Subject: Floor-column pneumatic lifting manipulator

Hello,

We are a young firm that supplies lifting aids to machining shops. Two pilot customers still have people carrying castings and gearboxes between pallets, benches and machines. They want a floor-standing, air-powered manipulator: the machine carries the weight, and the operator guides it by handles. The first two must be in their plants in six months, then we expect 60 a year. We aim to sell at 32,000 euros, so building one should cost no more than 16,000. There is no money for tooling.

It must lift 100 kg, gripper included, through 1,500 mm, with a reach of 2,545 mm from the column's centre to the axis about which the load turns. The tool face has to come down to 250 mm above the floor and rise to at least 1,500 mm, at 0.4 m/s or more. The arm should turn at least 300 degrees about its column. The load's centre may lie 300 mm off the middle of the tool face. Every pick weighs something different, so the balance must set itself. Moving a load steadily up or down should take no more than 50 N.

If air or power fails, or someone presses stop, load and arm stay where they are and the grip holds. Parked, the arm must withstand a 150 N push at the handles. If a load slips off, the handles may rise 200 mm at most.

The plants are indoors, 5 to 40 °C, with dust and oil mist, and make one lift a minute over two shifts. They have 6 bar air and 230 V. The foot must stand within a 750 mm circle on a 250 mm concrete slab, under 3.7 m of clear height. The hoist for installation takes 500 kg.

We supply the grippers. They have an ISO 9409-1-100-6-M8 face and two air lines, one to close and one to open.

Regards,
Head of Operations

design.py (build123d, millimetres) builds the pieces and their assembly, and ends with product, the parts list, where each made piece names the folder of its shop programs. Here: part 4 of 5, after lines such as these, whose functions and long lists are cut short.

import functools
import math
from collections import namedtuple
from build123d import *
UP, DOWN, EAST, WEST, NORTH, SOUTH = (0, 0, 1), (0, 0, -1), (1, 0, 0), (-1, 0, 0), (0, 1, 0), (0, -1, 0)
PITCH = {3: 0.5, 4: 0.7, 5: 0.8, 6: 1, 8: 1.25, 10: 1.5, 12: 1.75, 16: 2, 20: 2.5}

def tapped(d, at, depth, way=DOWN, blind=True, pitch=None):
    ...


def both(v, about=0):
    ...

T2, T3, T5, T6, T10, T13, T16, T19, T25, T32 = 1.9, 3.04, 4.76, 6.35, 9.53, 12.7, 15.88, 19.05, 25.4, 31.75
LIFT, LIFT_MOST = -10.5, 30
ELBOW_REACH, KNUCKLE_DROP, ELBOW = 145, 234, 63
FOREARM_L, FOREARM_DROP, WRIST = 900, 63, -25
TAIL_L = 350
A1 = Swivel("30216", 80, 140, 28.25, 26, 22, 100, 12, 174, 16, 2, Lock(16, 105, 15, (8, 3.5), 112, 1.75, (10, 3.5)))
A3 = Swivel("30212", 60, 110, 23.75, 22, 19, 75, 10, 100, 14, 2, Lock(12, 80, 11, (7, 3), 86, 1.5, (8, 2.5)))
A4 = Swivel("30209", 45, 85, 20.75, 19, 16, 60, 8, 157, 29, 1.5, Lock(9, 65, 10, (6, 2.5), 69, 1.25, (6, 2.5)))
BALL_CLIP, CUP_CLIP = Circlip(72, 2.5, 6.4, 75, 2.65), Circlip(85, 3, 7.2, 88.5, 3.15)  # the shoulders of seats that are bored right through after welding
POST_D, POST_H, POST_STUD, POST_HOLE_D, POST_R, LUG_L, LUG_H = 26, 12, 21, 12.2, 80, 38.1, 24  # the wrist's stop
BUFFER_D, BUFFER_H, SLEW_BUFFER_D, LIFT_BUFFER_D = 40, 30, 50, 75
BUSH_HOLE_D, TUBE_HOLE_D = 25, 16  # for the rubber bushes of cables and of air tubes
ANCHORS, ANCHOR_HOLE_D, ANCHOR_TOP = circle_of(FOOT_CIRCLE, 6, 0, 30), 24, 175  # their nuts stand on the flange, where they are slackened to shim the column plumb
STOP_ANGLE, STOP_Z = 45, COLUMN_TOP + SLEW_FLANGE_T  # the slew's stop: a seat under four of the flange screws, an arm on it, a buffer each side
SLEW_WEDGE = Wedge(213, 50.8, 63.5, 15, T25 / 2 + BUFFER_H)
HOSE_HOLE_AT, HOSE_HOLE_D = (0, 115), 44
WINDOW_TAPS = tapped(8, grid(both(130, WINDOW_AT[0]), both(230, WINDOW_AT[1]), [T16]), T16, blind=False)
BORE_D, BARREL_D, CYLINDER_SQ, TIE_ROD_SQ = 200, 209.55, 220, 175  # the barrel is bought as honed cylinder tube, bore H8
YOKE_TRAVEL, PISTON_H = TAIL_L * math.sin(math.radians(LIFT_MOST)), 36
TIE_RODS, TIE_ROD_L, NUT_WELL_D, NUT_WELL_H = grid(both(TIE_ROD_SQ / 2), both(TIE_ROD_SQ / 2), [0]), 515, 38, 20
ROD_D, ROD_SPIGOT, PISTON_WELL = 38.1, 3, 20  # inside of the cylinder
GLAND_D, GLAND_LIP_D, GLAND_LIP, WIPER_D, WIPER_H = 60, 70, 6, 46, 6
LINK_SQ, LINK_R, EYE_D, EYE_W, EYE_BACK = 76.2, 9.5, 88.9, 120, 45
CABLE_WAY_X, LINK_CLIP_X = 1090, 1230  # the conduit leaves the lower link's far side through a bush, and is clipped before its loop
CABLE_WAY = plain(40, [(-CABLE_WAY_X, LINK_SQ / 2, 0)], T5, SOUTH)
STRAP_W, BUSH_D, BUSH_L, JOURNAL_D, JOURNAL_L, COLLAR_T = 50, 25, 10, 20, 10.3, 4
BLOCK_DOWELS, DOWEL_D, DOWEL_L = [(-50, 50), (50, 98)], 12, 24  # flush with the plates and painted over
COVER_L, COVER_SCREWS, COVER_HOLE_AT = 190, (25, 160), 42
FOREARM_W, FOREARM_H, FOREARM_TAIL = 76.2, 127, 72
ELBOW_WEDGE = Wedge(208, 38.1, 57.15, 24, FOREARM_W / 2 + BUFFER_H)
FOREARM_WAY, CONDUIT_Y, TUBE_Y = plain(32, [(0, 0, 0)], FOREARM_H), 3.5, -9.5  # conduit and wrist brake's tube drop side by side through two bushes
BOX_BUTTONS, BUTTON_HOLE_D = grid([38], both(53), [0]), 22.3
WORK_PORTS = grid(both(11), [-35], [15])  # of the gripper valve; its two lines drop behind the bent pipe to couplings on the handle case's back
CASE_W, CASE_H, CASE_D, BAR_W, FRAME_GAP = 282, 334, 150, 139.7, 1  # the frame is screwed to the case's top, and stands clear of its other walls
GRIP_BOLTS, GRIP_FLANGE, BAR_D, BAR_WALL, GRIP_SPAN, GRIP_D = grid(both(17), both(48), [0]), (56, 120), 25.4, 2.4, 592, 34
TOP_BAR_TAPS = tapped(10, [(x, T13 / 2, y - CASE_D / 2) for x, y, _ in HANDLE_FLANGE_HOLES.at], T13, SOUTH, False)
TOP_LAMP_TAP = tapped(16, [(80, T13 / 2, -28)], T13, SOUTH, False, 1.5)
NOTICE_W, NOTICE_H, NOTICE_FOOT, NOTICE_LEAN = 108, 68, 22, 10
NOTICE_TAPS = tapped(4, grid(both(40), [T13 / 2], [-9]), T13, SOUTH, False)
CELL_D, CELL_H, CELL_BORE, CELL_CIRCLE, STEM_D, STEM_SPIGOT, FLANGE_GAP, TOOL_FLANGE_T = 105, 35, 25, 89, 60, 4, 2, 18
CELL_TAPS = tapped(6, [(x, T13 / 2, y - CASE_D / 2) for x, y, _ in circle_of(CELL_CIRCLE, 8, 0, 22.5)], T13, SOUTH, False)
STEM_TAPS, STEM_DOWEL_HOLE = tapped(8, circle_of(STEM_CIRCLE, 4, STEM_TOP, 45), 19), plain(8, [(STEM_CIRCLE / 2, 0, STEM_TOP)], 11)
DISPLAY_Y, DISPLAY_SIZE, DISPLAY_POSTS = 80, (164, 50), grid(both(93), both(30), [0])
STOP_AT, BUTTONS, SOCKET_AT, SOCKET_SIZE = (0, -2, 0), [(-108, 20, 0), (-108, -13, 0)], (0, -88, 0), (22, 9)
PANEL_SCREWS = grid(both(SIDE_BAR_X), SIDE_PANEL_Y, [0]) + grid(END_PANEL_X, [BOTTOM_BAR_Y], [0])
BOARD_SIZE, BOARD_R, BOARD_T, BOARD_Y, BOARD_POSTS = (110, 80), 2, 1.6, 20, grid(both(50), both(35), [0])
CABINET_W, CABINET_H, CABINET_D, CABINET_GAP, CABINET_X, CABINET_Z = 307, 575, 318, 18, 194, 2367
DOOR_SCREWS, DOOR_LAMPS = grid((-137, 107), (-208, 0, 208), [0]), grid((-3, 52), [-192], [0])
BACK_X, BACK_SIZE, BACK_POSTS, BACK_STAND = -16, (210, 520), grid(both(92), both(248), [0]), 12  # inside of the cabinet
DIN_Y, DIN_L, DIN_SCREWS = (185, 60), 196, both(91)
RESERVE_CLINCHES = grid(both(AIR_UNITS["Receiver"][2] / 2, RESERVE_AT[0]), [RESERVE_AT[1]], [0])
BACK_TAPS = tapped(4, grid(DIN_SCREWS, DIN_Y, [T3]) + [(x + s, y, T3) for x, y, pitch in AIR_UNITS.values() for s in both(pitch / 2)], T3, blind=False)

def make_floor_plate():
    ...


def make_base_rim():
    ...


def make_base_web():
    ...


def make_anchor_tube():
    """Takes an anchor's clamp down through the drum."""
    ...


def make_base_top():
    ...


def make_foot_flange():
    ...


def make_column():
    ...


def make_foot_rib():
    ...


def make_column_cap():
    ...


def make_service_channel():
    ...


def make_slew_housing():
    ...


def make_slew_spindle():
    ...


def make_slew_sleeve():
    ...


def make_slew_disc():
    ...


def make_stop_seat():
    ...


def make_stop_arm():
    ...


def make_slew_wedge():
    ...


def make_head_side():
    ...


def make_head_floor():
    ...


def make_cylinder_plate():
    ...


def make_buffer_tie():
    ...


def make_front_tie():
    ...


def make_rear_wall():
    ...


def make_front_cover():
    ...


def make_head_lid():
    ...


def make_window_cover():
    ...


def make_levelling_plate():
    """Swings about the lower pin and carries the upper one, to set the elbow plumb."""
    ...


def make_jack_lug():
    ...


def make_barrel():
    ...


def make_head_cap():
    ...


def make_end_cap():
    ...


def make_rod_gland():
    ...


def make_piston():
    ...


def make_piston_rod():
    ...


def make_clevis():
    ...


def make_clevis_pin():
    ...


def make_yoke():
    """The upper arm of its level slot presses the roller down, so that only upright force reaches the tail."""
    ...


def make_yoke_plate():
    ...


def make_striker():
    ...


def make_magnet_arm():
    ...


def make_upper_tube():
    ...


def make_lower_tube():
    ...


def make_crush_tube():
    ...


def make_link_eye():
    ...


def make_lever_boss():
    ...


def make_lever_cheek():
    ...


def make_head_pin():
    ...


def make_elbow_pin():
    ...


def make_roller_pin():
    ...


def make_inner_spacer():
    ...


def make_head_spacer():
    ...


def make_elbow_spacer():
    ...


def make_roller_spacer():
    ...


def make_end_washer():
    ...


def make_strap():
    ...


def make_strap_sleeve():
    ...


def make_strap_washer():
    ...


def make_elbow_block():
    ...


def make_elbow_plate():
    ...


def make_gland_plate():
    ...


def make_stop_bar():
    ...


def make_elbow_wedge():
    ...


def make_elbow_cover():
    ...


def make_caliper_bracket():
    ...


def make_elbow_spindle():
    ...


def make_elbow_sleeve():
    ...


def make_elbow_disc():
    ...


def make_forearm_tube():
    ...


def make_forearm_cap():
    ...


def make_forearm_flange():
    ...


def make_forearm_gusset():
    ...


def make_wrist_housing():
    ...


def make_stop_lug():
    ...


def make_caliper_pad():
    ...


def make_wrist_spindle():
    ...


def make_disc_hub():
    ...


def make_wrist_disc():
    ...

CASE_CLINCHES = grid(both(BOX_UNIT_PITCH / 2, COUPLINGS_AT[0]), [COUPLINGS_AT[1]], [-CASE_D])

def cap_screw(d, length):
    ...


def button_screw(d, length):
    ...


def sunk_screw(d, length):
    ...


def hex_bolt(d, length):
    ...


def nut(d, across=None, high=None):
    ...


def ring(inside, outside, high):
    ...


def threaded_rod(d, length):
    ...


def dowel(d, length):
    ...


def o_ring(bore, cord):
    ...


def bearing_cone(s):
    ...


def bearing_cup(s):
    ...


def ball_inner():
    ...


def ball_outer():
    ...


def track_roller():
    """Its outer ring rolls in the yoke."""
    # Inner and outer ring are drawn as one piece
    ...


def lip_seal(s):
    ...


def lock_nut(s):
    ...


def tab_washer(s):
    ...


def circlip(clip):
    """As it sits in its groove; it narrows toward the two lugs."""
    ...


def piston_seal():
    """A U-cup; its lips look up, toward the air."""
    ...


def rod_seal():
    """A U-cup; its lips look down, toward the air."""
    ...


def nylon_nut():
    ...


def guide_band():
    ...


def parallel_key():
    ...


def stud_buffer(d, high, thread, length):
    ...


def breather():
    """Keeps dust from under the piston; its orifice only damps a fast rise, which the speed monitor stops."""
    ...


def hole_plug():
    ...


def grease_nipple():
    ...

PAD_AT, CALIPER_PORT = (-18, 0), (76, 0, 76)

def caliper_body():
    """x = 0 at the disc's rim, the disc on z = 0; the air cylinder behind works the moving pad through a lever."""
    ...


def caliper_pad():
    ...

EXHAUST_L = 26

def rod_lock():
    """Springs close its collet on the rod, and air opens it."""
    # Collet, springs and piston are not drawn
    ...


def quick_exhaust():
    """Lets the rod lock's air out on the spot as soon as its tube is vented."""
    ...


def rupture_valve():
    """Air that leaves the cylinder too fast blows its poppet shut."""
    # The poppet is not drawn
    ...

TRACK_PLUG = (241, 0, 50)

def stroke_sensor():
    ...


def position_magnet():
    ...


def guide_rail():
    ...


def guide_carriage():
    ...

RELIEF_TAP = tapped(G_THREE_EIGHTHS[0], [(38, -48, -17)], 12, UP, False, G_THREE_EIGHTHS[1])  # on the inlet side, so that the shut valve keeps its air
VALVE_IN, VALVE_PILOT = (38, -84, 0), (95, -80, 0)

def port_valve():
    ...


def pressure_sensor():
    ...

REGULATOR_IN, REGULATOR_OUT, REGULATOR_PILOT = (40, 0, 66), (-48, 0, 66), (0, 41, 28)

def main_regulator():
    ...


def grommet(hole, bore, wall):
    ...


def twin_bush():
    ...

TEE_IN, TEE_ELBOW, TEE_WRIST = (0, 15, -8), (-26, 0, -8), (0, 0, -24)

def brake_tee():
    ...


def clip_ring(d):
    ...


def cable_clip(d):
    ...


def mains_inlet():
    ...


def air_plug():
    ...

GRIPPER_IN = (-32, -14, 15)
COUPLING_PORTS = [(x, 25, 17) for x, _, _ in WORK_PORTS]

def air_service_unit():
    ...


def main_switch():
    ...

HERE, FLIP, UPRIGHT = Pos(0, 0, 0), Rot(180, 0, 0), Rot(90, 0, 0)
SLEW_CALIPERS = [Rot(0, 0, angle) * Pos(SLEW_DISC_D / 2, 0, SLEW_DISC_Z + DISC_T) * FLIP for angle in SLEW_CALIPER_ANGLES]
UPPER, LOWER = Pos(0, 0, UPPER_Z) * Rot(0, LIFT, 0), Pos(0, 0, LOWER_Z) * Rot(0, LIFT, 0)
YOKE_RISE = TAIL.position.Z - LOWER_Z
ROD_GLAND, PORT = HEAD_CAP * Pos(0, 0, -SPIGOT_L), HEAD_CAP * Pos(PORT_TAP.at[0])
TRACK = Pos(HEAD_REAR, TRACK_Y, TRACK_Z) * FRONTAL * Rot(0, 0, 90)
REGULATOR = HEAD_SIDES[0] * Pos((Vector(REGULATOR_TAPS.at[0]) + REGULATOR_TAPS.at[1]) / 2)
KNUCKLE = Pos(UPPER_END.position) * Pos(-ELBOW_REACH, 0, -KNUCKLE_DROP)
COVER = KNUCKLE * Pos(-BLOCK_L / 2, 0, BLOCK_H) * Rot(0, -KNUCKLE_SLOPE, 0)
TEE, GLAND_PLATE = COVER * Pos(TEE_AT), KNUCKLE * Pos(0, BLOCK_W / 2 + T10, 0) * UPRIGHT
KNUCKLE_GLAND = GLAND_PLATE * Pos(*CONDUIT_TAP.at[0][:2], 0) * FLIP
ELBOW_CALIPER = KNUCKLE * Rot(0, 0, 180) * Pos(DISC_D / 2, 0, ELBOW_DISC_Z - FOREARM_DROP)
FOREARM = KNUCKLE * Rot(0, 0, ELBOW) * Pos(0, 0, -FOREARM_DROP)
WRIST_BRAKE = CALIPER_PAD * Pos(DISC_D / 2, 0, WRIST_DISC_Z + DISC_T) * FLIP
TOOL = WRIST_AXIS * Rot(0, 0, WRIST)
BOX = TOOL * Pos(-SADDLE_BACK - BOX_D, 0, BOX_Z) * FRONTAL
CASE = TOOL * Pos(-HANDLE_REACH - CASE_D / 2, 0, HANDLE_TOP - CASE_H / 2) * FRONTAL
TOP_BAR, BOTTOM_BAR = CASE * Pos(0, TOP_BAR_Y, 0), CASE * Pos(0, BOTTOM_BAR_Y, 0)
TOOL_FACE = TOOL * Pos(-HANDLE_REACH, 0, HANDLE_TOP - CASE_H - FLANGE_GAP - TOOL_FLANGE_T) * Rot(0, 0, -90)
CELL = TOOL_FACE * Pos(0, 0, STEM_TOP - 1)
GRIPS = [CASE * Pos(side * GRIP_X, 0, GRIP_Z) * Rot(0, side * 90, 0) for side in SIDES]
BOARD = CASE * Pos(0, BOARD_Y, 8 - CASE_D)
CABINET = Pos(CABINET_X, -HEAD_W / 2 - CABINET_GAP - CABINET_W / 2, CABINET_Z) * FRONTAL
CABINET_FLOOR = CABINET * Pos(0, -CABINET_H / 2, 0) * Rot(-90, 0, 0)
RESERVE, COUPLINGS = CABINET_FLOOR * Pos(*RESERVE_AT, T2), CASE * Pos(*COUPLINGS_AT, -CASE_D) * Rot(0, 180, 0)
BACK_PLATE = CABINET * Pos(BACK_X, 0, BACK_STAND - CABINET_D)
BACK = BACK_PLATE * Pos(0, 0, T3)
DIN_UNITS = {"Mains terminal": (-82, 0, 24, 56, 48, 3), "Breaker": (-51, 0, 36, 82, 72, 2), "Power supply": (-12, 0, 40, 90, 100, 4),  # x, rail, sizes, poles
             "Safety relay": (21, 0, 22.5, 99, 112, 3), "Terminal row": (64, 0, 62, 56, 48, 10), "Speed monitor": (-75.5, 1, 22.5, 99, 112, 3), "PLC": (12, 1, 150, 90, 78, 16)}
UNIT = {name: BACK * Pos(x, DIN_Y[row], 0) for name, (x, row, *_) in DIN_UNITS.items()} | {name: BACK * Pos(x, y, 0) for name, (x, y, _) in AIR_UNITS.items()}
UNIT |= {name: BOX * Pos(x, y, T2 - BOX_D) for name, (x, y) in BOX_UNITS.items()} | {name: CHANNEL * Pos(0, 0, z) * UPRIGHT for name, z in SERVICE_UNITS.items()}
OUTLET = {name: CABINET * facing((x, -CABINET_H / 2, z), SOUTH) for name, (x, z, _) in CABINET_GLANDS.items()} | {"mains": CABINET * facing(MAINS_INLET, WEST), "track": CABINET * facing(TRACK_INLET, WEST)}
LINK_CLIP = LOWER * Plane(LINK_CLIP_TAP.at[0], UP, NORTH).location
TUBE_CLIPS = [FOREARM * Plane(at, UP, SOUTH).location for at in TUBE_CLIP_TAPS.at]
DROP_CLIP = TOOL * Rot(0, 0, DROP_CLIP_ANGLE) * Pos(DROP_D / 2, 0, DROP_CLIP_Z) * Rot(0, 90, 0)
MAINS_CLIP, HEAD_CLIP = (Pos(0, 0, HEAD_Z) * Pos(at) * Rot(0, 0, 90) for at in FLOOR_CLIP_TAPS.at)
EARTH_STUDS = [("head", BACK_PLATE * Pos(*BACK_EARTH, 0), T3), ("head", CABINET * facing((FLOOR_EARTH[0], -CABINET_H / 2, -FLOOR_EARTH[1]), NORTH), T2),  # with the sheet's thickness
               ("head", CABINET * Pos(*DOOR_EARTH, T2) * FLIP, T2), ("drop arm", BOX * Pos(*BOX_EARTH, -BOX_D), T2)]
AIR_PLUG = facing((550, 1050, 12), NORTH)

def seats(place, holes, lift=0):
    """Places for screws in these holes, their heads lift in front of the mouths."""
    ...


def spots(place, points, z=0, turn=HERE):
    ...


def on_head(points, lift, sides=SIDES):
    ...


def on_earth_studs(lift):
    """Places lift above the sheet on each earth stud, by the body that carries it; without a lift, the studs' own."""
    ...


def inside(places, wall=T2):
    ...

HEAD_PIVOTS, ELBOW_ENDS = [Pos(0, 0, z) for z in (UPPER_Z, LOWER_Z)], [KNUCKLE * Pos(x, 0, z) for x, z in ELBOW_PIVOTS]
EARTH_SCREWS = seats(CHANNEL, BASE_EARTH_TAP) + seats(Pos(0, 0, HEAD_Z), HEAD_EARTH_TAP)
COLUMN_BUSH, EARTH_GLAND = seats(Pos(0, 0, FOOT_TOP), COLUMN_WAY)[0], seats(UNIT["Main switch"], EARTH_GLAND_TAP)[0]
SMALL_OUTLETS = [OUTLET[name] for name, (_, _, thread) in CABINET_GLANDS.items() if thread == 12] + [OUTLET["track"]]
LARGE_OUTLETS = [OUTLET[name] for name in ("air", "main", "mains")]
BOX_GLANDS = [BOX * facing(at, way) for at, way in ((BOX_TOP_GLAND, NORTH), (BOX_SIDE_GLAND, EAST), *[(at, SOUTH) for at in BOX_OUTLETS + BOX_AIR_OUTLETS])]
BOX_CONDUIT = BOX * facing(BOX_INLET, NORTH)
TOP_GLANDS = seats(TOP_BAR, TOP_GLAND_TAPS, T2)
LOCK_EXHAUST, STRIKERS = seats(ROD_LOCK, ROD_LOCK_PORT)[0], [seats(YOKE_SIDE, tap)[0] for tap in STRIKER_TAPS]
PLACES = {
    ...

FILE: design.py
    "Panel screw": {"drop arm": spots(CASE, PANEL_SCREWS, T2)},
    "Handle screw": {"drop arm": seats(TOP_BAR, TOP_BAR_TAPS, T2 + T10)},
    "Notice plate": {"drop arm": [CASE * Pos(0, CASE_H / 2, -NOTICE_FOOT) * Rot(-90, 0, 0)]},
    "Notice screw": {"drop arm": seats(TOP_BAR, NOTICE_TAPS, 2 * T2)},
    "Grip flange": {"drop arm": GRIPS},
    "Handlebar": {"drop arm": [at * Pos(0, 0, T6) for at in GRIPS]},
    "Hand grip": {"drop arm": [at * Pos(0, 0, T6) for at in GRIPS]},
    "Grip screw": {"drop arm": [at for grip in GRIPS for at in spots(grip, GRIP_BOLTS, T6)]},
    "Load cell": {"drop arm": [CELL]},
    "Cell screw": {"drop arm": seats(BOTTOM_BAR, CELL_TAPS, CELL_H)},
    "Tool flange": {"drop arm": [TOOL_FACE]},
    "Stem dowel": {"drop arm": seats(TOOL_FACE, STEM_DOWEL_HOLE, -10)},
    "Stem screw": {"drop arm": spots(CELL, STEM_TAPS.at, CELL_H)},
    "Handle board": {"drop arm": [BOARD]},
    "Board standoff": {"drop arm": spots(BOARD, BOARD_POSTS, -8)},
    "Board screw": {"drop arm": spots(BOARD, BOARD_POSTS, BOARD_T)},
    "Display": {"drop arm": [CASE * Pos(0, DISPLAY_Y, T2)]},
    "Display standoff": {"drop arm": spots(CASE * Pos(0, DISPLAY_Y, 0), DISPLAY_POSTS, T2, FLIP)},
    "Display screw": {"drop arm": spots(CASE * Pos(0, DISPLAY_Y, 0), DISPLAY_POSTS, T2 - 11.6, FLIP)},
    "Push button": {"drop arm": spots(CASE, BUTTONS, T2) + spots(BOX, BOX_BUTTONS, T2)},
    "Stop guard": {"drop arm": spots(CASE, [STOP_AT], T2)},
    "Stop button": {"drop arm": spots(CASE, [STOP_AT], T2)},
    "Button nut": {"drop arm": spots(CASE, [*BUTTONS, STOP_AT], 0, FLIP) + spots(BOX, BOX_BUTTONS, 0, FLIP)},
    "Service socket": {"drop arm": spots(CASE, [SOCKET_AT], T2)},
    "Load lamp": {"drop arm": seats(TOP_BAR, TOP_LAMP_TAP, T2)},
    "Gripper couplings": {"drop arm": [COUPLINGS]},
    "Clinch nut": {"drop arm": spots(CASE, CASE_CLINCHES, T2 - CASE_D), "head": spots(CABINET_FLOOR, RESERVE_CLINCHES, 0, FLIP)},
    "Clinch screw": {"drop arm": spots(CASE, CASE_CLINCHES, -CASE_D - 3, FLIP), "head": spots(CABINET_FLOOR, RESERVE_CLINCHES, T2 + 3)},
    # cabinet
    "Cabinet wall": {"head": [CABINET]},
    "Cabinet shell": {"head": [CABINET]},
    "Cabinet roof": {"head": [CABINET * Pos(0, CABINET_H / 2 - T2, 0) * Rot(-90, 0, 0)]},
    "Cabinet floor": {"head": [CABINET_FLOOR]},
    "Cabinet door": {"head": [CABINET]},
    "Door nut": {"head": spots(CABINET, DOOR_SCREWS, -T2, FLIP)},
    "Door screw": {"head": spots(CABINET, DOOR_SCREWS, T2)},
    "Door lamp": {"head": spots(CABINET, DOOR_LAMPS, T2)},
    "Lamp nut": {"head": spots(CABINET, DOOR_LAMPS, 0, FLIP)},
    "Cabinet spacer": {"head": on_head(WINDOW_TAPS.at, 0, [-1])},
    "Cabinet screw": {"head": on_head(WINDOW_TAPS.at, CABINET_GAP + T2, [-1])},
    "Plate standoff": {"head": spots(BACK_PLATE, BACK_POSTS, -BACK_STAND)},
    "Back plate": {"head": [BACK_PLATE]},
    "Plate screw": {"head": spots(BACK, BACK_POSTS)},
    "Earth stud": on_earth_studs(None),
    "Earth washer": on_earth_studs(0),
    "Earth nut": on_earth_studs(0.8),
    "DIN rail": {"head": [BACK * Pos(0, y, 0) for y in DIN_Y]},
    "DIN screw": {"head": spots(BACK, BACK_TAPS.at[:4], 1)},
    "Mains terminal": {"head": [UNIT["Mains terminal"]]},
    "Breaker": {"head": [UNIT["Breaker"]]},
    "Power supply": {"head": [UNIT["Power supply"]]},
    "Safety relay": {"head": [UNIT["Safety relay"]]},
    "Terminal row": {"head": [UNIT["Terminal row"]]},
    "Speed monitor": {"head": [UNIT["Speed monitor"]]},
    "PLC": {"head": [UNIT["PLC"]]},
    "Pilot regulator": {"head": [UNIT["Pilot regulator"]]},
    "Valve manifold": {"head": [UNIT["Valve manifold"]]},
    "Air distributor": {"head": [UNIT["Air distributor"]]},
    "Receiver": {"head": [UNIT["Receiver"], RESERVE]},
    "Conduit gland": {"head": [OUTLET["harness"]], "drop arm": [BOX_CONDUIT], "knuckle": [KNUCKLE_GLAND]},
    "Conduit nut": {"head": inside([OUTLET["harness"]]), "drop arm": inside([BOX_CONDUIT])},
    "Large gland": {"head": LARGE_OUTLETS},
    "Large gland nut": {"head": inside(LARGE_OUTLETS)},
    "Small gland": {"base": [EARTH_GLAND], "head": SMALL_OUTLETS, "drop arm": BOX_GLANDS + TOP_GLANDS},
    "Small gland nut": {"head": inside(SMALL_OUTLETS), "drop arm": inside(BOX_GLANDS)},
}


def places(name):
    return [at for group in PLACES[name].values() for at in group]


def copies(name, piece):
    return [at * piece for at in places(name)]


# ================================================================== words for the product
YELLOW, GREY, BLACK, SOOT = "#e2d800 paint", "#8c9094 paint", "black plastic", "#2a2a2c paint"
ZINC, OLIVE, BLACKENED, STEEL = "zinc steel", "#a9a36a paint", "blackened steel", "steel"
S235, S355, DC01, C45, CRMO = "mild steel S235", "structural steel S355", "steel DC01", "steel C45", "alloy steel 42CrMo4"
ALUMINIUM, BEARING_STEEL = "aluminium 6061-T6", "bearing steel 100Cr6"
CALIPER = "spring-applied, air-released disc brake caliper with lever cylinder and adjustable fixed pad, 3.2 kN, free from 4.5 bar"
GUIDE = "linear ball guide, size 35, rail 540 with long flange carriage"
PAYLOAD, SUPPLY_BAR, RELIEF_BAR = 100, 6, 4.2  # arm and payload ask 3.4 bar, 10.3 kN on the rod; the rod lock holds 22 kN
LIFT_FORCE = round(RELIEF_BAR / 10 * math.pi / 4 * (BORE_D ** 2 - ROD_D ** 2))


def made(folder, material, finish, **more):
    return {"folder": folder, "material": material, "finish": finish, **more}


def bought(name, finish=None, **more):
    return {"bought": name, **({"finish": finish} if finish else {}), **more}


def unit(name, finish, material, grams, threads=None, **more):
    return bought(name, finish, material=material, grams=grams, **({"threads": threads} if threads else {}), **more)


def tapped_in(holes, is_male=False):
    return [{"male": is_male, "d": holes.d, "pitch": holes.pitch or PITCH[holes.d], "from": list(at), "to": list(Vector(at) + Vector(holes.way) * holes.depth)} for at in holes.at]

def male(d, length, pitch=None):
    return tapped_in(tapped(d, [(0, 0, 0)], length, DOWN, pitch=pitch), True)


def female(d, length, pitch):
    return tapped_in(tapped(d, [(0, 0, 0)], length, UP, pitch=pitch))


def spindle_thread(s, shape):
    end = shape.outer[-1][2]
    return tapped_in(tapped(s.bore, [(0, 0, end)], end - shape.grooves[0][2], DOWN, pitch=s.pitch), True)


def named(name, body=None):
    """The names of a piece's copies, or of those on one body."""
    carriers = [carrier for carrier, group in PLACES[name].items() for _ in group]
    return [f"{name}-{k + 1}" for k, carrier in enumerate(carriers) if body in (None, carrier)]


def point(place, at=(0, 0, 0)):
    return [round(v, 3) for v in (place * Pos(at)).position]


def heading(place, way):
    return [round(v, 5) for v in ((place * Pos(way)).position - place.position).normalized()]


def put(what, travel=60, way=UP, body=None):
    """Steps that bring in one copy, or all copies of a piece, from the side way of the piece's own axes."""
    chosen, sides = named(what, body) if what in PLACES else [what], {}
    for copy in chosen:
        name, _, number = copy.rpartition("-")
        sides.setdefault(tuple(heading(places(name)[int(number) - 1], way)), []).append(copy)
    return [{"put": together, "from": list(side), "travel": travel} for side, together in sides.items()]


def group(name, *steps):
    return [{"group": name, "steps": [step for part in steps for step in part]}]


def bring(what, way, travel):
    return [{"put": what if isinstance(what, list) else [f"@{what}"], "from": list(way), "travel": travel}]


def first(copy):
    return [{"put": [copy]}]


def swivel_bearings(name, place):
    """Both tapered bearings of a swivel, each from its own end of the housing."""
    return [bring([f"{name} cup-{k}", f"{name} cone-{k}"], heading(place, way), 80)[0] for k, way in ((1, DOWN), (2, UP))]


def earth_point(k):
    """A stud pressed in from behind the sheet, with the washer and nut that clamp its lead."""
    return put(f"Earth stud-{k}", 15, DOWN) + put(f"Earth washer-{k}", 15) + put(f"Earth nut-{k}", 15)


def pivot_bearings(outer, inner, spacer):
    """A link eye's bearings, each pressed up to its circlip, with the spacer between them; outer and inner are the numbers of the near rings."""
    bearing = lambda k, way: bring([f"Pivot circlip-{outer + k}"], way, 40) + bring([f"Pivot outer ring-{outer + k}", f"Pivot inner ring-{inner + k}"], way, 40)
    return bearing(0, SOUTH) + bring([f"Inner spacer-{spacer}"], NORTH, 120) + bearing(1, NORTH)


def joined(kind, one, other):
    """Joins each copy of the first list to the matching copy of the second, or to its only one."""
    one, other = ([x] if isinstance(x, str) else x for x in (one, other))
    return [[a, other[k * len(other) // len(one)], kind] for k, a in enumerate(one)]


def hinge(name, on_body, moves, place, axis, **more):
    return {"name": name, "type": "hinge", "on": on_body, "moves": moves, "at": point(place), "axis": list(axis), **more}


def stop_angle(r, half):
    """How far the wrist turns from the middle of its range until its post meets the lug."""
    return round(180 - math.degrees(math.asin((half + POST_D / 2) / r)), 1)


def stroke_at(angle):
    return round(-TAIL_L * math.sin(math.radians(angle)) - YOKE_RISE, 1)


SLEW_MOST, ELBOW_MOST, WRIST_MOST = 180 - SLEW_WEDGE.angle, 180 - ELBOW_WEDGE.angle, stop_angle(POST_R, T16 / 2)
RANGES = {"slew": both(SLEW_MOST, STOP_ANGLE - 180), "lift": both(LIFT_MOST, -LIFT), "elbow": both(ELBOW_MOST, -ELBOW), "wrist": both(WRIST_MOST, -WRIST), "stroke": both(YOKE_TRAVEL, -YOKE_RISE)}


# ================================================================== cables and air lines
def cable(d, finish, *legs):
    """A leg is a body, a place on it and stations there: a point, or a point with the way that the cable runs."""
    stations = [(body, place, *(s if len(s) == 2 else (s, None))) for body, place, *more in legs for s in more]
    points = [Vector(point(place, at)) for _, place, at, _ in stations]
    steps = [(b - a).normalized() for a, b in zip(points, points[1:])]
    ways = [heading(place, way) if way else heading(HERE, steps[max(k - 1, 0)] + steps[min(k, len(steps) - 1)]) for k, (_, place, _, way) in enumerate(stations)]
    return {"d": d, "finish": finish, "through": [[body, list(at), way] for (body, *_), at, way in zip(stations, points, ways)]}


def leaves(body, gland_place, inner=14, outer=26):
    return body, gland_place, ((0, 0, -inner), UP), ((0, 0, outer), UP)


def enters(body, gland_place, inner=14, outer=26):
    return body, gland_place, ((0, 0, outer), DOWN), ((0, 0, -inner), DOWN)


def terminal(name, pole, row, way):
    """A pole in the upper (1) or lower (-1) row of a unit on the rails; way is UP for a wire that starts there."""
    _, _, wide, high, deep, poles = DIN_UNITS[name]
    at = (wide * ((pole + 0.5) / poles - 0.5), row * (high / 2 - 8), deep - 18)
    return "head", UNIT[name], (at, way)


def link(d, start, end, rise=150):
    """A wire in the cabinet that arches from one terminal to another."""
    a, b = (Vector(point(BACK.inverse() * leg[1], leg[2][0])) for leg in (start, end))
    return cable(d, "dark blue plastic", start, ("head", BACK, (((a.X + b.X) / 2, (a.Y + b.Y) / 2, rise), (b.X - a.X, b.Y - a.Y, 0))), end)


def into_conduit(x, z):
    """The conduit's mouth in the cabinet, x and z off its middle."""
    return "head", BACK, ((CONDUIT_MOUTH[0] + x, CONDUIT_MOUTH[1], CONDUIT_MOUTH[2] + z), SOUTH)


def stud(k):
    return *EARTH_STUDS[k][:2], ((0, 0, 10), DOWN)


RUBBER, PINK, BLUE, EARTH = "black rubber", "#e08a80 plastic", "#2f6fd0 plastic", "#7fb520 plastic"
CONDUIT_MOUTH = (0, 0, 165)
BOARD_PLUGS = {"supply": (36, 28), "cell": (34, -28), "display": (-8, 28), "buttons": (-26, -28), "stop": (2, -28), "service": (-36, 28), "lamp": (15, 28)}
PLUG_H = 10


def plug(name, way):
    return "drop arm", BOARD, ((*BOARD_PLUGS[name], PLUG_H), way)


# 230 V, 0.3 A: connector and fused main switch on the column, 3 x 1 mm2 up the column and spindle, mains terminal, 2 A breaker, power supply, all at the left of the upper rail.
#   Earth: a screw each on column and head, then the mains terminal, and from there a stud each in back plate, cabinet, door and, through the conduit, junction box.
# 24 V, 2.5 A from the power supply, through the terminal row at the right: PLC 0.25 A, safety relay 0.1 A, speed monitor and stroke sensor 0.2 A, pilot regulator 0.13 A, four valves 0.25 A, lamps, handle board 0.2 A.
#   The safety relay feeds the pilot regulator and all three manifold valves, and the PLC switches each of them. Pressure sensor and pressure switch: PLC inputs. Door lamps: PLC outputs.
#   Stop button: two channels through the conduit to the safety relay. Pressed, or without power or air, springs shut the port valve both ways, the rod lock and all four calipers.
#   Stroke sensor: two channels through the terminal row to the speed monitor, whose two contacts lie in the stop button's channels. They open when the tool passes 0.6 m/s or 3 m/s2, up or down, or the channels differ,
#   and the rod lock bites 75 ms later: an arm that loses 100 kg rises 40 mm at 0.6 m/s at most, and a slow runaway ends within 150 mm. Neither load cell nor PLC has a part in this.
#   The PLC reads one channel too, in its lead from the terminal row, and parks an empty arm only with the links level or higher.
#   Box buttons: junction strip, conduit. The upper one grips; the lower one parks the brakes, and is the relay's monitored reset. The gripper lets go only while both are pressed and the load cell reads no load.
#   Gripper valve: junction strip, conduit, PLC. It keeps its position without power. The lead of its opening coil passes the pressure sensor's switching output, which is on only
#   up to 0.15 bar (10 kg) over what carries arm and gripper. The loop on the box bridges the input for a gripper's part sensor until one is fitted.
# 5 V, 0.2 A from the handle board's regulator: controller, display, load cell bridge, handle buttons, service socket; RS-485 to the PLC in the conduit.
#   The handle buttons are UP and DOWN: they ramp the pilot pressure, to take a load up and to set it down. Let go, the pressure balances what the load cell reads.
#   Over 110 kg the PLC raises the pressure no further; if the reading falls suddenly, it drops port valve and rod lock.
# Air, 6 bar: plug, 16 x 11 hose, service unit on the column, 12 x 9 hose, distributor, which keeps 4.9 bar at the 910 Nl/min of a loaded lift; its pressure switch trips under 4.5 bar.
#   From there main regulator, port valve, rupture valve and rod side of the cylinder; pilot regulator; two receivers. The relief valve holds the cylinder's feed to 4.2 bar, 160 kg on the flange.
#   The rupture valve shuts by itself if its line breaks or the regulator dumps its air.
#   That line and the main regulator's pilot line are steel pipe, and a check valve in each regulator's inlet keeps their air if a hose bursts further up.
#   The receiver on the cabinet's floor, behind its check valve, feeds only the manifold, so that a lift takes no air from the brakes.
#   The manifold's valves free the calipers (4 mm, with tees at the manifold, the slew and under the elbow's cover), free the rod lock (4 mm, quick exhaust) and open the port valve (6 mm).
#   The receiver on the back plate, behind its check valve, feeds only the gripper valve, with no solenoid valve between, so the grip outlasts a stop and a loss of power or air.
#   The gripper valve's two lines, to close and to open, end in self-sealing couplings beside the tool flange.
#   Shutting the service unit vents all but receivers and cylinder, which have a screw each for that, and the two steel pipes, which empty once the stop button is pressed or the power is off.
# A lead with several cores is one cable to one of its poles, and what runs inside the conduit is drawn only up to its mouths
CABLES = [
    cable(8, RUBBER, ("base", UNIT["Main switch"], ((0, 0, 10), DOWN)), ("base", COLUMN_BUSH, ((0, 0, -20), DOWN)), ("base", HERE, ((0, 0, 1120), UP), ((0, 0, 1300), UP)),
          ("head", HERE, ((0, 0, 1830), UP), ((0, 0, 2115), UP), ((38, -45, 2160), (1, -0.9, 0))), ("head", MAINS_CLIP, (clip_ring(8), SOUTH)), ("head", HERE, ((240, -88, 2220), (0.65, 0.05, 0.75))),
          enters("head", OUTLET["mains"]), ("head", BACK, ((-92, -60, 190), NORTH), ((-95, 160, 160), (0, 1, -0.5)), ((-90, 205, 85), DOWN)), terminal("Mains terminal", 0, 1, DOWN)),
    link(4, terminal("Mains terminal", 0, -1, UP), terminal("Breaker", 1, -1, DOWN), 85),
    link(4, terminal("Breaker", 0, 1, UP), terminal("Power supply", 0, 1, DOWN), 105),
    cable(3, EARTH, leaves("base", EARTH_GLAND, 10, 22), ("base", EARTH_SCREWS[0], ((0, 0, 6), DOWN))),
    cable(3, EARTH, ("head", MAINS_CLIP, ((-7, -12, 8), SOUTH)), ("head", HERE, ((184, -86, 2150), EAST)), ("head", EARTH_SCREWS[1], ((0, 0, 6), DOWN))),
    cable(3, EARTH, terminal("Mains terminal", 2, -1, UP), ("head", BACK, ((-83, 142, 55), (-0.4, -1, 0))), stud(0)),
    cable(3, EARTH, terminal("Mains terminal", 2, -1, UP), ("head", BACK, ((-72, 120, 135), (0.2, -1, 0.4)), ((60, -60, 215), (0.6, -1, 0)), ((134, -200, 204), (0.15, -1, 0))), stud(1)),
    cable(3, EARTH, terminal("Mains terminal", 2, -1, UP), ("head", BACK, ((-62, 135, 200), (0.2, -1, 0.6)), ((-10, -20, 250), EAST), ((41, 170, 262), NORTH)), stud(2)),
    cable(3, EARTH, terminal("Mains terminal", 2, -1, UP), ("head", BACK, ((-55, 110, 150), (0.5, -1, 0.2))), into_conduit(-5, 1)),
    cable(4, "dark blue plastic", terminal("PLC", 7, -1, UP), ("head", BACK, ((-4, 24, 135), UP)), into_conduit(-4, -2)),
    cable(4, "dark blue plastic", terminal("Safety relay", 2, -1, UP), ("head", BACK, ((18, 95, 168), SOUTH)), into_conduit(-3, 3)),
    cable(4, "dark blue plastic", terminal("Terminal row", 6, -1, UP), ("head", BACK, ((55, 115, 165), (-0.4, -1, 0.2))), into_conduit(1, 4)),
    cable(4, PINK, ("head", UNIT["Valve manifold"], ((-22, -12, 56), UP)), ("head", BACK, ((39, -10, 158), NORTH), ((20, 18, 162), WEST)), into_conduit(4, 0)),
    cable(4, BLUE, ("head", UNIT["Receiver"], ((0, 30, 78), UP)), ("head", BACK, ((60, -80, 150), NORTH), ((58, -10, 156), NORTH), ((28, 22, 158), WEST)), into_conduit(2, -4)),
    link(4, terminal("Power supply", 3, 1, UP), terminal("Terminal row", 2, 1, DOWN)),
    link(4, terminal("Terminal row", 8, -1, UP), terminal("PLC", 11, 1, DOWN), 110),
    link(4, terminal("Terminal row", 5, 1, UP), terminal("Safety relay", 1, 1, DOWN), 135),
    link(4, terminal("Safety relay", 1, -1, UP), terminal("PLC", 6, 1, DOWN), 130),
    cable(4, "dark blue plastic", terminal("Terminal row", 3, -1, UP), ("head", BACK, ((40, 125, 115), (-0.3, -0.5, 1)), ((-25, 104, 152), WEST)), terminal("Speed monitor", 1, 1, DOWN)),
    link(4, terminal("Speed monitor", 2, 1, UP), terminal("Safety relay", 0, -1, DOWN), 135),
    cable(5, RUBBER, ("head", TRACK, (TRACK_PLUG, UP)), ("head", HERE, ((400, -88, 2470), (-0.6, 0, -1))), enters("head", OUTLET["track"]),
          ("head", BACK, ((-80, 55, 175), (0.5, 0.8, 0.6)), ((15, 150, 185), (0.6, 0.4, -0.7))), terminal("Terminal row", 1, -1, DOWN)),
    cable(4, "dark blue plastic", terminal("Safety relay", 0, -1, UP), ("head", BACK, ((-10, 95, 125), (-0.5, -1, 0)), ((-48, 20, 100), (-0.2, -1, -0.5))), ("head", UNIT["Pilot regulator"], ((3, 37, 72), SOUTH))),
    cable(4, "dark blue plastic", terminal("Safety relay", 0, -1, UP), ("head", BACK, ((35, 95, 122), (0.5, -1, 0)), ((70, 20, 100), (0.1, -1, -0.5))), ("head", UNIT["Valve manifold"], ((22, 29, 50), DOWN))),
    cable(4, "dark blue plastic", terminal("PLC", 0, -1, UP), ("head", BACK, ((-60, 8, 76), (-0.3, -1, -0.1))), ("head", UNIT["Pilot regulator"], ((-2, 37, 69), SOUTH))),
    cable(4, "dark blue plastic", terminal("PLC", 9, -1, UP), ("head", BACK, ((37, 10, 78), (1, -1, -0.2))), ("head", UNIT["Valve manifold"], ((0, 29, 50), DOWN))),
    cable(4, "dark blue plastic", terminal("PLC", 4, -1, UP), ("head", BACK, ((-30, -20, 125), SOUTH), ((-20, -125, 118), SOUTH)), ("head", UNIT["Air distributor"], ((25, 0, 72), DOWN))),
    *[cable(4, "dark blue plastic", terminal("PLC", 10 + k, -1, UP), ("head", BACK, ((20 + 34 * k, -40, 175), (0, -1, 0.6))), ("head", CABINET, ((x, y, -28), UP))) for k, (x, y, _) in enumerate(DOOR_LAMPS)],
    cable(5, RUBBER, terminal("PLC", 15, -1, UP), ("head", BACK, ((110, -20, 90), SOUTH), ((124, -200, 30), SOUTH)), leaves("head", OUTLET["sensor"]),
          ("head", HERE, (505, -385, 1985), (535, -320, 1915), (570, -235, 1876), ((575, -175, 1852), (-0.3, 1, -0.4))), ("head", PORT, ((208, -48, 0), WEST))),
    cable(16, BLUE, ("base", AIR_PLUG, ((0, 0, 0), DOWN)), ("base", HERE, ((470, 700, 8), (-0.4, -1, 0)), ((330, 410, 25), (-0.5, -0.8, 0.3)), ((185, 225, 300), (-0.2, -0.25, 1))),
          ("base", UNIT["Air service unit"], ((97, -62, 34), NORTH), ((37, 0, 34), WEST))),
    cable(12, RUBBER, ("base", UNIT["Air service unit"], ((-37, 0, 34), WEST), ((-82, -47, 34), SOUTH), ((-25, -175, 70), (0.4, -1, 0.2))),
          ("base", HERE, (265, 185, 330), ((365, 200, 90), (0.5, -0.2, -0.8)), ((420, 70, 6), SOUTH), ((400, -90, 10), SOUTH), (395, -215, 55), (398, -268, 160), (371, -274, 282), (309, -234, 473), (233, -191, 763)),
          ("head", HERE, (182, -179, 1043), (159, -183, 1361), (150, -205, 1650), (180, -215, 1850)), enters("head", OUTLET["air"], 20),
          ("head", BACK, ((-80, -168, 190), (0.2, 0.2, -1))), ("head", UNIT["Air distributor"], ((-26, 0, 74), DOWN))),
    cable(10, BLUE, ("head", UNIT["Air distributor"], ((37, 0, 34), EAST)), ("head", UNIT["Receiver"], ((-31, 0, 34), EAST))),
    cable(12, RUBBER, ("head", UNIT["Air distributor"], ((0, 0, 74), UP)), ("head", BACK, ((-46, -208, 118), SOUTH)), leaves("head", OUTLET["main"], 16),
          ("head", HERE, ((394, -245, 1950), DOWN)), ("head", REGULATOR, (REGULATOR_IN, DOWN))),
    cable(14, ZINC, ("head", REGULATOR, (REGULATOR_OUT, UP), ((-16, -31, 111), (1, -1, 0))), ("head", PORT, (VALVE_IN, NORTH))),
    cable(6, BLUE, ("head", UNIT["Air distributor"], ((-5, 30, 20), NORTH)), ("head", UNIT["Pilot regulator"], ((12, -37, 20), NORTH))),
    cable(6, BLUE, ("head", UNIT["Air distributor"], ((25, 30, 20), NORTH)), ("head", BACK, ((-8, -105, 55), (0.3, 0, 1)), ((50, -140, 185), (0.4, -0.7, 0.6))), ("head", RESERVE, ((0, -35, 78), DOWN))),
    cable(6, BLUE, ("head", RESERVE, ((0, 30, 78), UP)), ("head", BACK, ((48, -110, 100), (-0.1, 0.7, -0.7)), ((48, -92, 36), DOWN)), ("head", UNIT["Valve manifold"], ((0, -35, 12), NORTH))),
    cable(6, ZINC, ("head", UNIT["Pilot regulator"], ((-12, -37, 20), SOUTH)), ("head", BACK, ((-88, -115, 50), (-0.4, 0.2, 1)), ((-102, -170, 135), (-0.5, -0.6, 1))),
          leaves("head", OUTLET["pilot"]), ("head", REGULATOR, (REGULATOR_PILOT, SOUTH))),
    cable(6, BLUE, ("head", UNIT["Valve manifold"], ((22, -12, 56), UP)), ("head", BACK, ((88, -120, 120), SOUTH), ((0, -232, 88), (-1, -0.2, 0)), ((-62, -240, 76), (-1, -0.4, -0.3))), leaves("head", OUTLET["release"]),
          ("head", HERE, ((432, -226, 1883), DOWN)), ("head", PORT, (VALVE_PILOT, NORTH))),
    cable(4, PINK, ("head", UNIT["Valve manifold"], ((0, -12, 56), UP)), ("head", BACK, ((22, -130, 215), (-0.3, -1, 0.5))), leaves("head", OUTLET["lock"]),
          ("head", HERE, ((255, -215, 2008), (-0.1, 1, -0.2)), ((222, -112, 1988), (-0.2, 1, -0.3))), ("head", LOCK_EXHAUST, ((0, 0, EXHAUST_L), DOWN))),
    cable(4, PINK, ("head", UNIT["Valve manifold"], ((-22, -12, 56), UP)), ("head", BACK, ((-10, -130, 210), (-0.4, -1, 0.6))), leaves("head", OUTLET["brake"]),
          ("head", HERE, ((212, -212, 1998), (-0.3, 1, -0.4)), ((206, -110, 1966), NORTH)), ("head", SLEW_CALIPERS[0], (CALIPER_PORT, DOWN))),
    cable(4, PINK, ("head", HERE, ((206, -110, 1966), NORTH), ((220, 25, 1968), (0.2, 1, 0))), ("head", SLEW_CALIPERS[1], (CALIPER_PORT, DOWN))),
    # In the head the conduit is clipped to the floor and loops up between the lever's cheeks. Past the link's clip its loop crosses the axis of the knuckle's pivot, so that a lift only flexes it
    cable(16, RUBBER, ("head", BACK, (CONDUIT_MOUTH, SOUTH), ((-55, -190, 180), SOUTH)), leaves("head", OUTLET["harness"], 20),
          ("head", HERE, ((295, -215, 1992), (-0.55, 0.35, -0.8)), ((225, -183, 1964), (-1, 0.25, 0)), ((165, -168, 2022), (-0.15, 0, 1)), ((140, -170, 2110), (-0.6, -0.1, 0.8)), ((60, -195, 2190), (-0.85, 0, 0.5)),
           ((0, -135, 2215), NORTH), ((0, -75, 2213), NORTH), ((42, -2, 2172), (0.75, 0.4, -0.6))), ("head", HEAD_CLIP, (clip_ring(16), SOUTH)), ("head", HERE, ((185, 5, 2215), UP)),
          ("lower link", LOWER, ((0, 0, -58), WEST), ((-110, 0, -22), WEST), ((115 - CABLE_WAY_X, -20, -14), WEST), ((-CABLE_WAY_X, LINK_SQ / 2 - 1, 0), (-0.8, 1, 0)), ((-CABLE_WAY_X - 66, 64, 0), WEST)),
          ("lower link", LINK_CLIP, (clip_ring(16), SOUTH)), ("knuckle", ELBOW_ENDS[1], ((0, 135, 0), (-1, 0.75, 0))), ("knuckle", KNUCKLE, ((52, 178, 122), (-0.3, 0, 1))), enters("knuckle", KNUCKLE_GLAND)),
    # Wrapped in a spiral band, the leads and the gripper's air go on from the gland down the spindle, where they twist
    cable(12, RUBBER, ("knuckle", KNUCKLE_GLAND, ((0, 0, -14), DOWN)), ("knuckle", KNUCKLE, ((0, CONDUIT_Y, 128), DOWN)), ("forearm", FOREARM, ((0, CONDUIT_Y, 6), DOWN))),
    # From the forearm to the drop tube the second conduit hangs free, with slack for the whole turn of the wrist
    cable(16, RUBBER, ("forearm", FOREARM, ((0, CONDUIT_Y, 6), DOWN), ((0, CONDUIT_Y, -FOREARM_H - 3), DOWN), (-22, -12, -215), (-110, -80, -272), (-290, -135, -335), ((-510, -90, -500), (-1, 0.2, 0)), (-715, -50, -390)),
          ("drop arm", TOOL, ((95, -8, -280), (-0.7, 0.5, 0.5))), ("drop arm", DROP_CLIP, (clip_ring(16), NORTH)),
          ("drop arm", TOOL, (-12, 88, -282), (-18, 124, -335), (-18, 148, -395), (-25, 146, -450), ((-58, 90, -492), (-0.55, -0.75, -0.45))), enters("drop arm", BOX_CONDUIT)),
    cable(4, PINK, ("knuckle", KNUCKLE_GLAND, ((0, 0, -14), DOWN)), ("knuckle", TEE, (TEE_IN, SOUTH))),
    cable(4, PINK, ("knuckle", TEE, (TEE_ELBOW, WEST)), ("knuckle", COVER, ((COVER_HOLE_AT + 16, -8, -22), (-1, 0.5, 0)), ((COVER_HOLE_AT, 0, -6), UP), ((COVER_HOLE_AT, 0, 8), UP)),
          ("knuckle", KNUCKLE, ((-90, 0, 178), (-1, 0, -0.6)), ((-185, 0, 115), (-1, 0, -1))), ("knuckle", ELBOW_CALIPER, (CALIPER_PORT, DOWN))),
    # The wrist brake's tube is one length from the tee: down the spindle and both bushes, then clipped along the outside of the forearm
    cable(4, PINK, ("knuckle", TEE, (TEE_WRIST, DOWN)), ("knuckle", KNUCKLE, ((52, -28, 184), (-0.85, 0.15, -0.5)), ((0, TUBE_Y, 138), DOWN)),
          ("forearm", FOREARM, ((0, TUBE_Y, 6), DOWN), ((0, TUBE_Y, -FOREARM_H - 3), DOWN), ((-10, -28, -148), (-0.5, -1, 0)), ((-45, -46, -122), (-0.7, 0, 0.7))),
          *[("forearm", clip, (clip_ring(4), NORTH)) for clip in TUBE_CLIPS],
          ("forearm", TOOL, ((172, -15, -170), (-0.3, -1, -0.1)), ((180, -100, -115), UP), ((195, -75, -55), (0, 0.7, 0.7))), ("forearm", WRIST_BRAKE, (CALIPER_PORT, DOWN))),
    cable(3, EARTH, ("drop arm", BOX_CONDUIT, ((0, 0, -14), DOWN)), ("drop arm", BOX, ((-75, 48, -40), (-1, -0.8, 0))), stud(3)),
    cable(4, "grey plastic", ("drop arm", BOX_CONDUIT, ((0, 0, -14), DOWN)), ("drop arm", BOX, ((-52, 48, -33), SOUTH)), ("drop arm", UNIT["Junction strip"], ((-10, 5, 22), DOWN))),
    cable(4, BLUE, ("drop arm", BOX_CONDUIT, ((0, 0, -14), DOWN)), ("drop arm", BOX, ((-76, 15, -35), (-0.5, -1, 0)), ((-96, -30, -55), (0, -1, -0.3))), ("drop arm", UNIT["Gripper valve"], (GRIPPER_IN, EAST))),
    *[cable(4, BLUE, ("drop arm", UNIT["Gripper valve"], (port, SOUTH)), ("drop arm", gland_place, ((0, 0, 26), UP)), ("drop arm", COUPLINGS, (socket, SOUTH)))
      for port, gland_place, socket in zip(WORK_PORTS, BOX_GLANDS[4:], COUPLING_PORTS[::-1])],
    cable(5, RUBBER, ("drop arm", UNIT["Junction strip"], ((14, 5, 22), UP)), ("drop arm", BOX, ((0, 38, -24), (1, 0.2, -0.3)), ((43, 52, -46), (1, 1, -0.1))), leaves("drop arm", BOX_GLANDS[0]),
          ("drop arm", TOOL, ((-85, -85, -500), (0, -1, 0.3)), (-85, -150, -550), ((-85, -172, -620), DOWN)), enters("drop arm", BOX_GLANDS[1], outer=24),
          ("drop arm", BOX, ((0, 8, -14), (-1, 0.4, -0.8))), ("drop arm", UNIT["Junction strip"], ((10, -5, 22), DOWN))),
    cable(6, RUBBER, ("drop arm", UNIT["Junction strip"], ((22, -5, 22), UP)), ("drop arm", BOX, ((5, -10, -22), SOUTH)), leaves("drop arm", BOX_GLANDS[2]), ("drop arm", TOOL, (-160, -38, -850)),
          enters("drop arm", TOP_GLANDS[0], 20), ("drop arm", BOARD, ((55, 70, 50), (-0.3, -1, 0))), plug("supply", DOWN)),
    cable(6, RUBBER, ("drop arm", UNIT["Junction strip"], ((22, 5, 22), UP)), ("drop arm", BOX, ((20, 15, -20), (1, -0.6, 0)), ((62, -25, -42), SOUTH)), leaves("drop arm", BOX_GLANDS[3]), ("drop arm", TOOL, (-150, -62, -845), (-250, -90, -872)),
          enters("drop arm", TOP_GLANDS[1], 20), ("drop arm", CASE, ((50, 20, -90), (-0.7, -0.7, 0)), ((*STOP_AT[:2], T2 - 45), UP))),
    cable(4, "grey plastic", ("drop arm", CELL, ((CELL_D / 2 + 16, 0, CELL_H / 2), EAST)), ("drop arm", CASE, ((95, -95, -80), NORTH), ((60, -30, -100), (-0.7, 0.7, 0))), plug("cell", DOWN)),
    cable(3, "grey plastic", ("drop arm", CASE, ((0, DISPLAY_Y - 29, T2 - 20), DOWN)), plug("display", DOWN)),
    *[cable(3, "grey plastic", ("drop arm", CASE, ((x, y, T2 - 30), DOWN)), plug("buttons", DOWN)) for x, y, _ in BUTTONS],
    cable(3, "grey plastic", ("drop arm", CASE, ((0, -7, T2 - 45), DOWN)), plug("stop", DOWN)),
    cable(3, "grey plastic", ("drop arm", CASE, ((*SOCKET_AT[:2], T2 - 18), DOWN), ((-30, -20, -70), (-0.2, 1, -0.3))), plug("service", DOWN)),
    cable(4, "grey plastic", ("drop arm", seats(TOP_BAR, TOP_LAMP_TAP, T2)[0], ((0, 0, -28), DOWN)), plug("lamp", DOWN)),
    *[cable(3, "grey plastic", ("drop arm", BOX, ((x, y, T2 - 30), DOWN), ((x - 30, y / 2 + 15, -48), WEST)), ("drop arm", UNIT["Junction strip"], ((24, y / 10, 14), WEST))) for x, y, _ in BOX_BUTTONS],
    cable(4, "grey plastic", ("drop arm", UNIT["Gripper valve"], ((0, 29, 50), UP), ((1, 46, 66), NORTH)), ("drop arm", UNIT["Junction strip"], ((2, 5, 22), DOWN))),
]


if __name__ == "__main__":
    assembly = Compound(children=[
        *copies("Floor plate", make_floor_plate()),  # Floor plate
        *copies("Base rim", make_base_rim()),  # Base rim
        *copies("Base web", make_base_web()),  # Base web
        *copies("Base top", make_base_top()),  # Base top
        *copies("Anchor tube", make_anchor_tube()),  # Anchor tube
        *copies("Anchor stud", threaded_rod(20, ANCHOR_TOP)),  # Anchor stud
        *copies("Anchor washer", ring(21, 37, 3)),  # Anchor washer
        *copies("Anchor nut", nut(20)),  # Anchor nut
        *copies("Mains inlet", mains_inlet()),  # Mains inlet
        *copies("Earth terminal", cap_screw(6, 10)),  # Earth terminal
        *copies("Air plug", air_plug()),  # Air plug
        *copies("Foot flange", make_foot_flange()),  # Foot flange
        *copies("Column", make_column()),  # Column
        *copies("Foot rib", make_foot_rib()),  # Foot rib
        *copies("Column cap", make_column_cap()),  # Column cap
        *copies("Cap plug", hole_plug()),  # Cap plug
        *copies("Service channel", make_service_channel()),  # Service channel
        *copies("Main switch", main_switch()),  # Main switch
        *copies("Air service unit", air_service_unit()),  # Air service unit
        *copies("Foot washer", ring(17, 30, 3)),  # Foot washer
        *copies("Foot bolt", hex_bolt(16, 40)),  # Foot bolt
        *copies("Slew housing", make_slew_housing()),  # Slew housing
        *copies("Housing screw", cap_screw(16, 45)),  # Housing screw
        *copies("Stop seat", make_stop_seat()),  # Stop seat
        *copies("Stop arm", make_stop_arm()),  # Stop arm
        *copies("Slew buffer", stud_buffer(SLEW_BUFFER_D, BUFFER_H, 10, 10)),  # Slew buffer
        *copies("Stop screw", cap_screw(16, 60)),  # Stop screw
        *copies("Grease nipple", grease_nipple()),  # Grease nipple
        *copies("Slew disc", make_slew_disc()),  # Slew disc
        *copies("Slew disc screw", cap_screw(6, 20)),  # Slew disc screw
        *copies("Slew cup", bearing_cup(A1)),  # Slew cup
        *copies("Slew cone", bearing_cone(A1)),  # Slew cone
        *copies("Slew seal", lip_seal(A1)),  # Slew seal
        *copies("Slew tab washer", tab_washer(A1)),  # Slew tab washer
        *copies("Slew nut", lock_nut(A1)),  # Slew nut
        *copies("Slew spindle", make_slew_spindle()),  # Slew spindle
        *copies("Slew sleeve", make_slew_sleeve()),  # Slew sleeve
        *copies("Head floor", make_head_floor()),  # Head floor
        *copies("Head side", make_head_side()),  # Head side
        *copies("Cylinder plate", make_cylinder_plate()),  # Cylinder plate
        *copies("Buffer tie", make_buffer_tie()),  # Buffer tie
        *copies("Front tie", make_front_tie()),  # Front tie
        *copies("Slew wedge", make_slew_wedge()),  # Slew wedge
        *copies("Floor screw", cap_screw(16, 45)),  # Floor screw
        *copies("Lift buffer", stud_buffer(LIFT_BUFFER_D, BUFFER_H, 12, 18)),  # Lift buffer
        *copies("Rear wall", make_rear_wall()),  # Rear wall
        *copies("Wall screw", cap_screw(8, 25)),  # Wall screw
        *copies("Front cover", make_front_cover()),  # Front cover
        *copies("Front screw", button_screw(5, 12)),  # Front screw
        *copies("Head lid", make_head_lid()),  # Head lid
        *copies("Lid screw", cap_screw(6, 12)),  # Lid screw
        *copies("Window cover", make_window_cover()),  # Window cover
        *copies("Window screw", button_screw(8, 16)),  # Window screw
        *copies("Earth screw", cap_screw(8, 12)),  # Earth screw
        *copies("Hose grommet", grommet(HOSE_HOLE_D, 30, T16)),  # Hose grommet
        *copies("Levelling plate", make_levelling_plate()),  # Levelling plate
        *copies("Jack lug", make_jack_lug()),  # Jack lug
        *copies("Lug screw", cap_screw(12, 40)),  # Lug screw
        *copies("Jack nut", nut(12, high=6)),  # Jack nut
        *copies("Jack screw", cap_screw(12, 50)),  # Jack screw
        *copies("Caliper", caliper_body()),  # Caliper
        *copies("Brake pad", caliper_pad()),  # Brake pad
        *copies("Caliper screw", cap_screw(8, 100)),  # Caliper screw
        *copies("Caliper nut", nut(8)),  # Caliper nut
        *copies("Barrel", make_barrel()),  # Barrel
        *copies("Head cap", make_head_cap()),  # Head cap
        *copies("End cap", make_end_cap()),  # End cap
        *copies("Cap ring", o_ring(194, 3.5)),  # Cap ring
        *copies("Tie rod", threaded_rod(16, TIE_ROD_L)),  # Tie rod
        *copies("Tie nut", nut(16)),  # Tie nut
        *copies("Breather", breather()),  # Breather
        *copies("Rod gland", make_rod_gland()),  # Rod gland
        *copies("Gland ring", o_ring(56, 2.5)),  # Gland ring
        *copies("Rod ring", rod_seal()),  # Rod ring
        *copies("Rod wiper", ring(ROD_D, WIPER_D, WIPER_H)),  # Rod wiper
        *copies("Rod lock", rod_lock()),  # Rod lock
        *copies("Lock screw", cap_screw(10, 130)),  # Lock screw
        *copies("Quick exhaust", quick_exhaust()),  # Quick exhaust
        *copies("Mount screw", cap_screw(12, 40)),  # Mount screw
        *copies("Piston", make_piston()),  # Piston
        *copies("Piston seal", piston_seal()),  # Piston seal
        *copies("Seat ring", o_ring(21, 2.5)),  # Seat ring
        *copies("Guide band", guide_band()),  # Guide band
        *copies("Piston rod", make_piston_rod()),  # Piston rod
        *copies("Piston screw", cap_screw(20, 40)),  # Piston screw
        *copies("Clevis", make_clevis()),  # Clevis
        *copies("Clevis stud", threaded_rod(20, 55)),  # Clevis stud
        *copies("Clevis pin", make_clevis_pin()),  # Clevis pin
        *copies("Yoke", make_yoke()),  # Yoke
        *copies("Striker", make_striker()),  # Striker
        *copies("Striker screw", sunk_screw(8, 16)),  # Striker screw
        *copies("Yoke plate", make_yoke_plate()),  # Yoke plate
        *copies("Yoke screw", cap_screw(12, 30)),  # Yoke screw
        *copies("Guide rail", guide_rail()),  # Guide rail
        *copies("Guide carriage", guide_carriage()),  # Guide carriage
        *copies("Rail screw", cap_screw(8, 25)),  # Rail screw
        *copies("Carriage screw", cap_screw(10, 35)),  # Carriage screw
        *copies("Stroke sensor", stroke_sensor()),  # Stroke sensor
        *copies("Sensor screw", cap_screw(4, 12)),  # Sensor screw
        *copies("Magnet arm", make_magnet_arm()),  # Magnet arm
        *copies("Position magnet", position_magnet()),  # Position magnet
        *copies("Magnet screw", cap_screw(4, 16)),  # Magnet screw
        *copies("Rupture valve", rupture_valve()),  # Rupture valve
        *copies("Port valve", port_valve()),  # Port valve
        *copies("Relief valve", stud_buffer(24, 32, RELIEF_TAP.d, 10)),  # Relief valve
        *copies("Silencer", stud_buffer(24, 22, 12, 10)),  # Silencer
        *copies("Pressure sensor", pressure_sensor()),  # Pressure sensor
        *copies("Main regulator", main_regulator()),  # Main regulator
        *copies("Regulator screw", cap_screw(6, 20)),  # Regulator screw
        *copies("Upper tube", make_upper_tube()),  # Upper tube

        *copies("Lower tube", make_lower_tube()),  # Lower tube
        *copies("Crush tube", make_crush_tube()),  # Crush tube
        *copies("Link eye", make_link_eye()),  # Link eye
        *copies("Lever boss", make_lever_boss()),  # Lever boss
        *copies("Lever cheek", make_lever_cheek()),  # Lever cheek
        *copies("Link bush", grommet(CABLE_WAY.d, 32, T5)),  # Link bush
        *copies("Pivot circlip", circlip(BALL_CLIP)),  # Pivot circlip
        *copies("Pivot outer ring", ball_outer()),  # Pivot outer ring
        *copies("Pivot inner ring", ball_inner()),  # Pivot inner ring
        *copies("Inner spacer", make_inner_spacer()),  # Inner spacer
        *copies("Head spacer", make_head_spacer()),  # Head spacer
        *copies("Elbow spacer", make_elbow_spacer()),  # Elbow spacer
        *copies("Roller spacer", make_roller_spacer()),  # Roller spacer
        *copies("Head pin", make_head_pin()),  # Head pin
        *copies("Elbow pin", make_elbow_pin()),  # Elbow pin
        *copies("Roller pin", make_roller_pin()),  # Roller pin
        *copies("Track roller", track_roller()),  # Track roller
        *copies("End washer", make_end_washer()),  # End washer
        *copies("Pin screw", cap_screw(12, 25)),  # Pin screw
        *copies("Strap", make_strap()),  # Strap
        *copies("Strap bush", ring(JOURNAL_D, BUSH_D + 0.045, BUSH_L)),  # Strap bush
        *copies("Strap sleeve", make_strap_sleeve()),  # Strap sleeve
        *copies("Strap washer", make_strap_washer()),  # Strap washer
        *copies("Strap bolt", cap_screw(12, 130)),  # Strap bolt
        *copies("Strap nut", nylon_nut()),  # Strap nut
        *copies("Clevis pin screw", cap_screw(12, 20)),  # Clevis pin screw
        *copies("Elbow block", make_elbow_block()),  # Elbow block
        *copies("Elbow plate", make_elbow_plate()),  # Elbow plate
        *copies("Gland plate", make_gland_plate()),  # Gland plate
        *copies("Block screw", cap_screw(12, 25)),  # Block screw
        *copies("Block dowel", dowel(DOWEL_D, DOWEL_L)),  # Block dowel
        *copies("Stop bar", make_stop_bar()),  # Stop bar
        *copies("Elbow wedge", make_elbow_wedge()),  # Elbow wedge
        *copies("Buffer", stud_buffer(BUFFER_D, BUFFER_H, 10, 10)),  # Buffer
        *copies("Bar screw", cap_screw(10, 25)),  # Bar screw
        *copies("Elbow cover", make_elbow_cover()),  # Elbow cover
        *copies("Cover screw", button_screw(5, 10)),  # Cover screw
        *copies("Tube grommet", grommet(TUBE_HOLE_D, 5, T5)),  # Tube grommet
        *copies("Brake tee", brake_tee()),  # Brake tee
        *copies("Tee screw", button_screw(4, 8)),  # Tee screw
        *copies("Caliper bracket", make_caliper_bracket()),  # Caliper bracket
        *copies("Bracket screw", cap_screw(8, 20)),  # Bracket screw
        *copies("Elbow cup", bearing_cup(A3)),  # Elbow cup
        *copies("Elbow cone", bearing_cone(A3)),  # Elbow cone
        *copies("Elbow seal", lip_seal(A3)),  # Elbow seal
        *copies("Elbow tab washer", tab_washer(A3)),  # Elbow tab washer
        *copies("Elbow nut", lock_nut(A3)),  # Elbow nut
        *copies("Elbow spindle", make_elbow_spindle()),  # Elbow spindle
        *copies("Elbow sleeve", make_elbow_sleeve()),  # Elbow sleeve
        *copies("Elbow disc", make_elbow_disc()),  # Elbow disc
        *copies("Elbow disc screw", cap_screw(8, 20)),  # Elbow disc screw
        *copies("Forearm tube", make_forearm_tube()),  # Forearm tube
        *copies("Forearm cap", make_forearm_cap()),  # Forearm cap
        *copies("Forearm flange", make_forearm_flange()),  # Forearm flange
        *copies("Forearm gusset", make_forearm_gusset()),  # Forearm gusset
        *copies("Forearm screw", cap_screw(16, 35)),  # Forearm screw
        *copies("Wrist housing", make_wrist_housing()),  # Wrist housing
        *copies("Caliper pad", make_caliper_pad()),  # Caliper pad
        *copies("Wrist circlip", circlip(CUP_CLIP)),  # Wrist circlip
        *copies("Wrist cup", bearing_cup(A4)),  # Wrist cup
        *copies("Wrist cone", bearing_cone(A4)),  # Wrist cone
        *copies("Wrist seal", lip_seal(A4)),  # Wrist seal
        *copies("Wrist tab washer", tab_washer(A4)),  # Wrist tab washer
        *copies("Wrist nut", lock_nut(A4)),  # Wrist nut
        *copies("Wrist spindle", make_wrist_spindle()),  # Wrist spindle
        *copies("Hub key", parallel_key()),  # Hub key
        *copies("Disc hub", make_disc_hub()),  # Disc hub
        *copies("Wrist disc", make_wrist_disc()),  # Wrist disc
        *copies("Wrist disc screw", cap_screw(6, 16)),  # Wrist disc screw
        *copies("Stop lug", make_stop_lug()),  # Stop lug
        *copies("Stop post", stud_buffer(POST_D, POST_H, 12, POST_STUD)),  # Stop post
        *copies("Stop nut", nut(12)),  # Stop nut
        *copies("Forearm bush", twin_bush()),  # Forearm bush
        *copies("Conduit grommet", grommet(BUSH_HOLE_D, 21, T5)),  # Conduit grommet
        *copies("Conduit clip", cable_clip(16)),  # Conduit clip
        *copies("Tube clip", cable_clip(4)),  # Tube clip
